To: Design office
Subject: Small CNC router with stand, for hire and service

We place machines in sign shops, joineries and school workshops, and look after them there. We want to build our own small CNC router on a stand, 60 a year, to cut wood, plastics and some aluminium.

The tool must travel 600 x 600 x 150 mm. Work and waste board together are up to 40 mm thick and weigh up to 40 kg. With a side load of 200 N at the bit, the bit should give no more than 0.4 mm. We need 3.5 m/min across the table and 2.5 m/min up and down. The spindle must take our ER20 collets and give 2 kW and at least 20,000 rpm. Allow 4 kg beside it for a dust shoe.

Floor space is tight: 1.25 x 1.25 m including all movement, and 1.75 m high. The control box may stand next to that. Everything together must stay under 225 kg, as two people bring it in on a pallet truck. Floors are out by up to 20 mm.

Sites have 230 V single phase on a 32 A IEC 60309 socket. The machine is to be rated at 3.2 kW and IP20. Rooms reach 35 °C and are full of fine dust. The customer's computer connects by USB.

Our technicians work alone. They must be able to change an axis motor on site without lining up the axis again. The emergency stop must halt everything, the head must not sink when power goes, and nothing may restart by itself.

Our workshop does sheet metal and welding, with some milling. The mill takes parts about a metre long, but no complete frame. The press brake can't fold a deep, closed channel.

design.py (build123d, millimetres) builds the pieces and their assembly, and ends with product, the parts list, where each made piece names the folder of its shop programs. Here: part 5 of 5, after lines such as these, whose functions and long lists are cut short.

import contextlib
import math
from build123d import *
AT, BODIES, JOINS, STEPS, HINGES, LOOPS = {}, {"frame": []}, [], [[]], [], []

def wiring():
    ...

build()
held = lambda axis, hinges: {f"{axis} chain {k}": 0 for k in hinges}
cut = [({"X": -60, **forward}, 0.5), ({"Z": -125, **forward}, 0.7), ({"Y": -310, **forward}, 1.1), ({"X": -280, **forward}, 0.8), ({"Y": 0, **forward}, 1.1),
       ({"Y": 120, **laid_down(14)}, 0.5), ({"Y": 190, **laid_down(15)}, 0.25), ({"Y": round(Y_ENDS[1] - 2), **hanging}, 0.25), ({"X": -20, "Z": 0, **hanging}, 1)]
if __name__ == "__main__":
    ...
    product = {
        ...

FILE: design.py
        # Supply rails
        #   230 V, 26 A at full load (inverter 23, the two supplies 3): 32 A plug, cord 3 x 4, 32 A main switch, C32 breaker with a 30 mA trip; line and neutral of 4 mm2 on to the inverter and both supplies.
        #   Earth: from the cord to its own screw on the backplate; from there a wire of 4 mm2 each to inverter, drive supply, table and gantry, and on through the X chain to the Z motor plate.
        #     That plate bonds the carriage by its bare seat, and each head cover by a lead of 2.5 mm2. The shims' bare seats bond rail tubes and stand to the table.
        #     Each motor's cable and the spindle's has an earth core; the clamp's bare bore and feet bond the slide to the spindle.
        #   24 V, 2.5 A: control supply, ahead of the contactors; it feeds safety relay, interface board, controller, fan, brake and limit switches.
        #   230 V switched: one contactor to the inverter, one to the drive supply.
        #   48 V, 7.3 A: drive supply to three drivers of 7 A peak, set to 4.2 A rms.
        # Stop circuit, all on screw terminals and inside the box
        #   Each of the stop button's two closed contacts is a channel; the relay finds a short between them, or to 24 V.
        #   At once it drops the drive contactor, closes the Z brake and opens the inverter's run input, so that the inverter brakes the spindle into its resistor (440 J in 2.5 s).
        #   After 3 s it drops the inverter's contactor.
        #   It stays open when the button is released or the mains comes back, until the reset button is pressed and let go; both contactors' mirror contacts lie in that loop.
        # Loads and inputs
        #   Y motor, 4.2 A: driver 1, cable 5 x 0.75 along the stand.
        #   Z motor, 4.2 A: driver 2, cable 5 x 0.75 through both chains.
        #   X motor, 4.2 A: driver 3, cable 5 x 0.75 through the Y chain and the column.
        #   Spindle, 8 A: inverter, cable 4 x 1 through both chains. The controller gives its speed as 0 to 10 V, and its run command through the safety relay; it needs a new start after each stop.
        #   Z brake, 0.17 A: two transistors in series on the interface board, one for the controller and one for the safety relay; by the signal cables and both terminal strips.
        #   X and Z limit switches: the interface board's transistor inputs, by the signal cables. Y limit switches: by leads of their own.
        #   The safety relay's state and the inverter's ready contact: the board's status plug; the controller stops the feed if either opens.
        #   Fan, 0.38 A: interface board. Controller: USB lead to the computer; step and direction to the drivers. The steppers have no encoders.
        # Heat: 250 W at full load. About 55 m3/h pass through the two filter mats, and warm by 14 K
        "cables": wiring(),
        "order": STEPS[0],
        "show": [{"move": {"spindle": 1440 * k, **move, **held("X", (2, 3, 14, 15, 16))}, "seconds": seconds} for k, (move, seconds) in enumerate(cut, 1)],
        "carries": [{"on": ["Table-1"], "newtons": 500}],
        "beside": ["Control box-1", "Mains plug-1", "USB plug-1"],
        "spec": {"grams": 200000, "volts": 230, "watts": 3200, "ip": 20},
    }
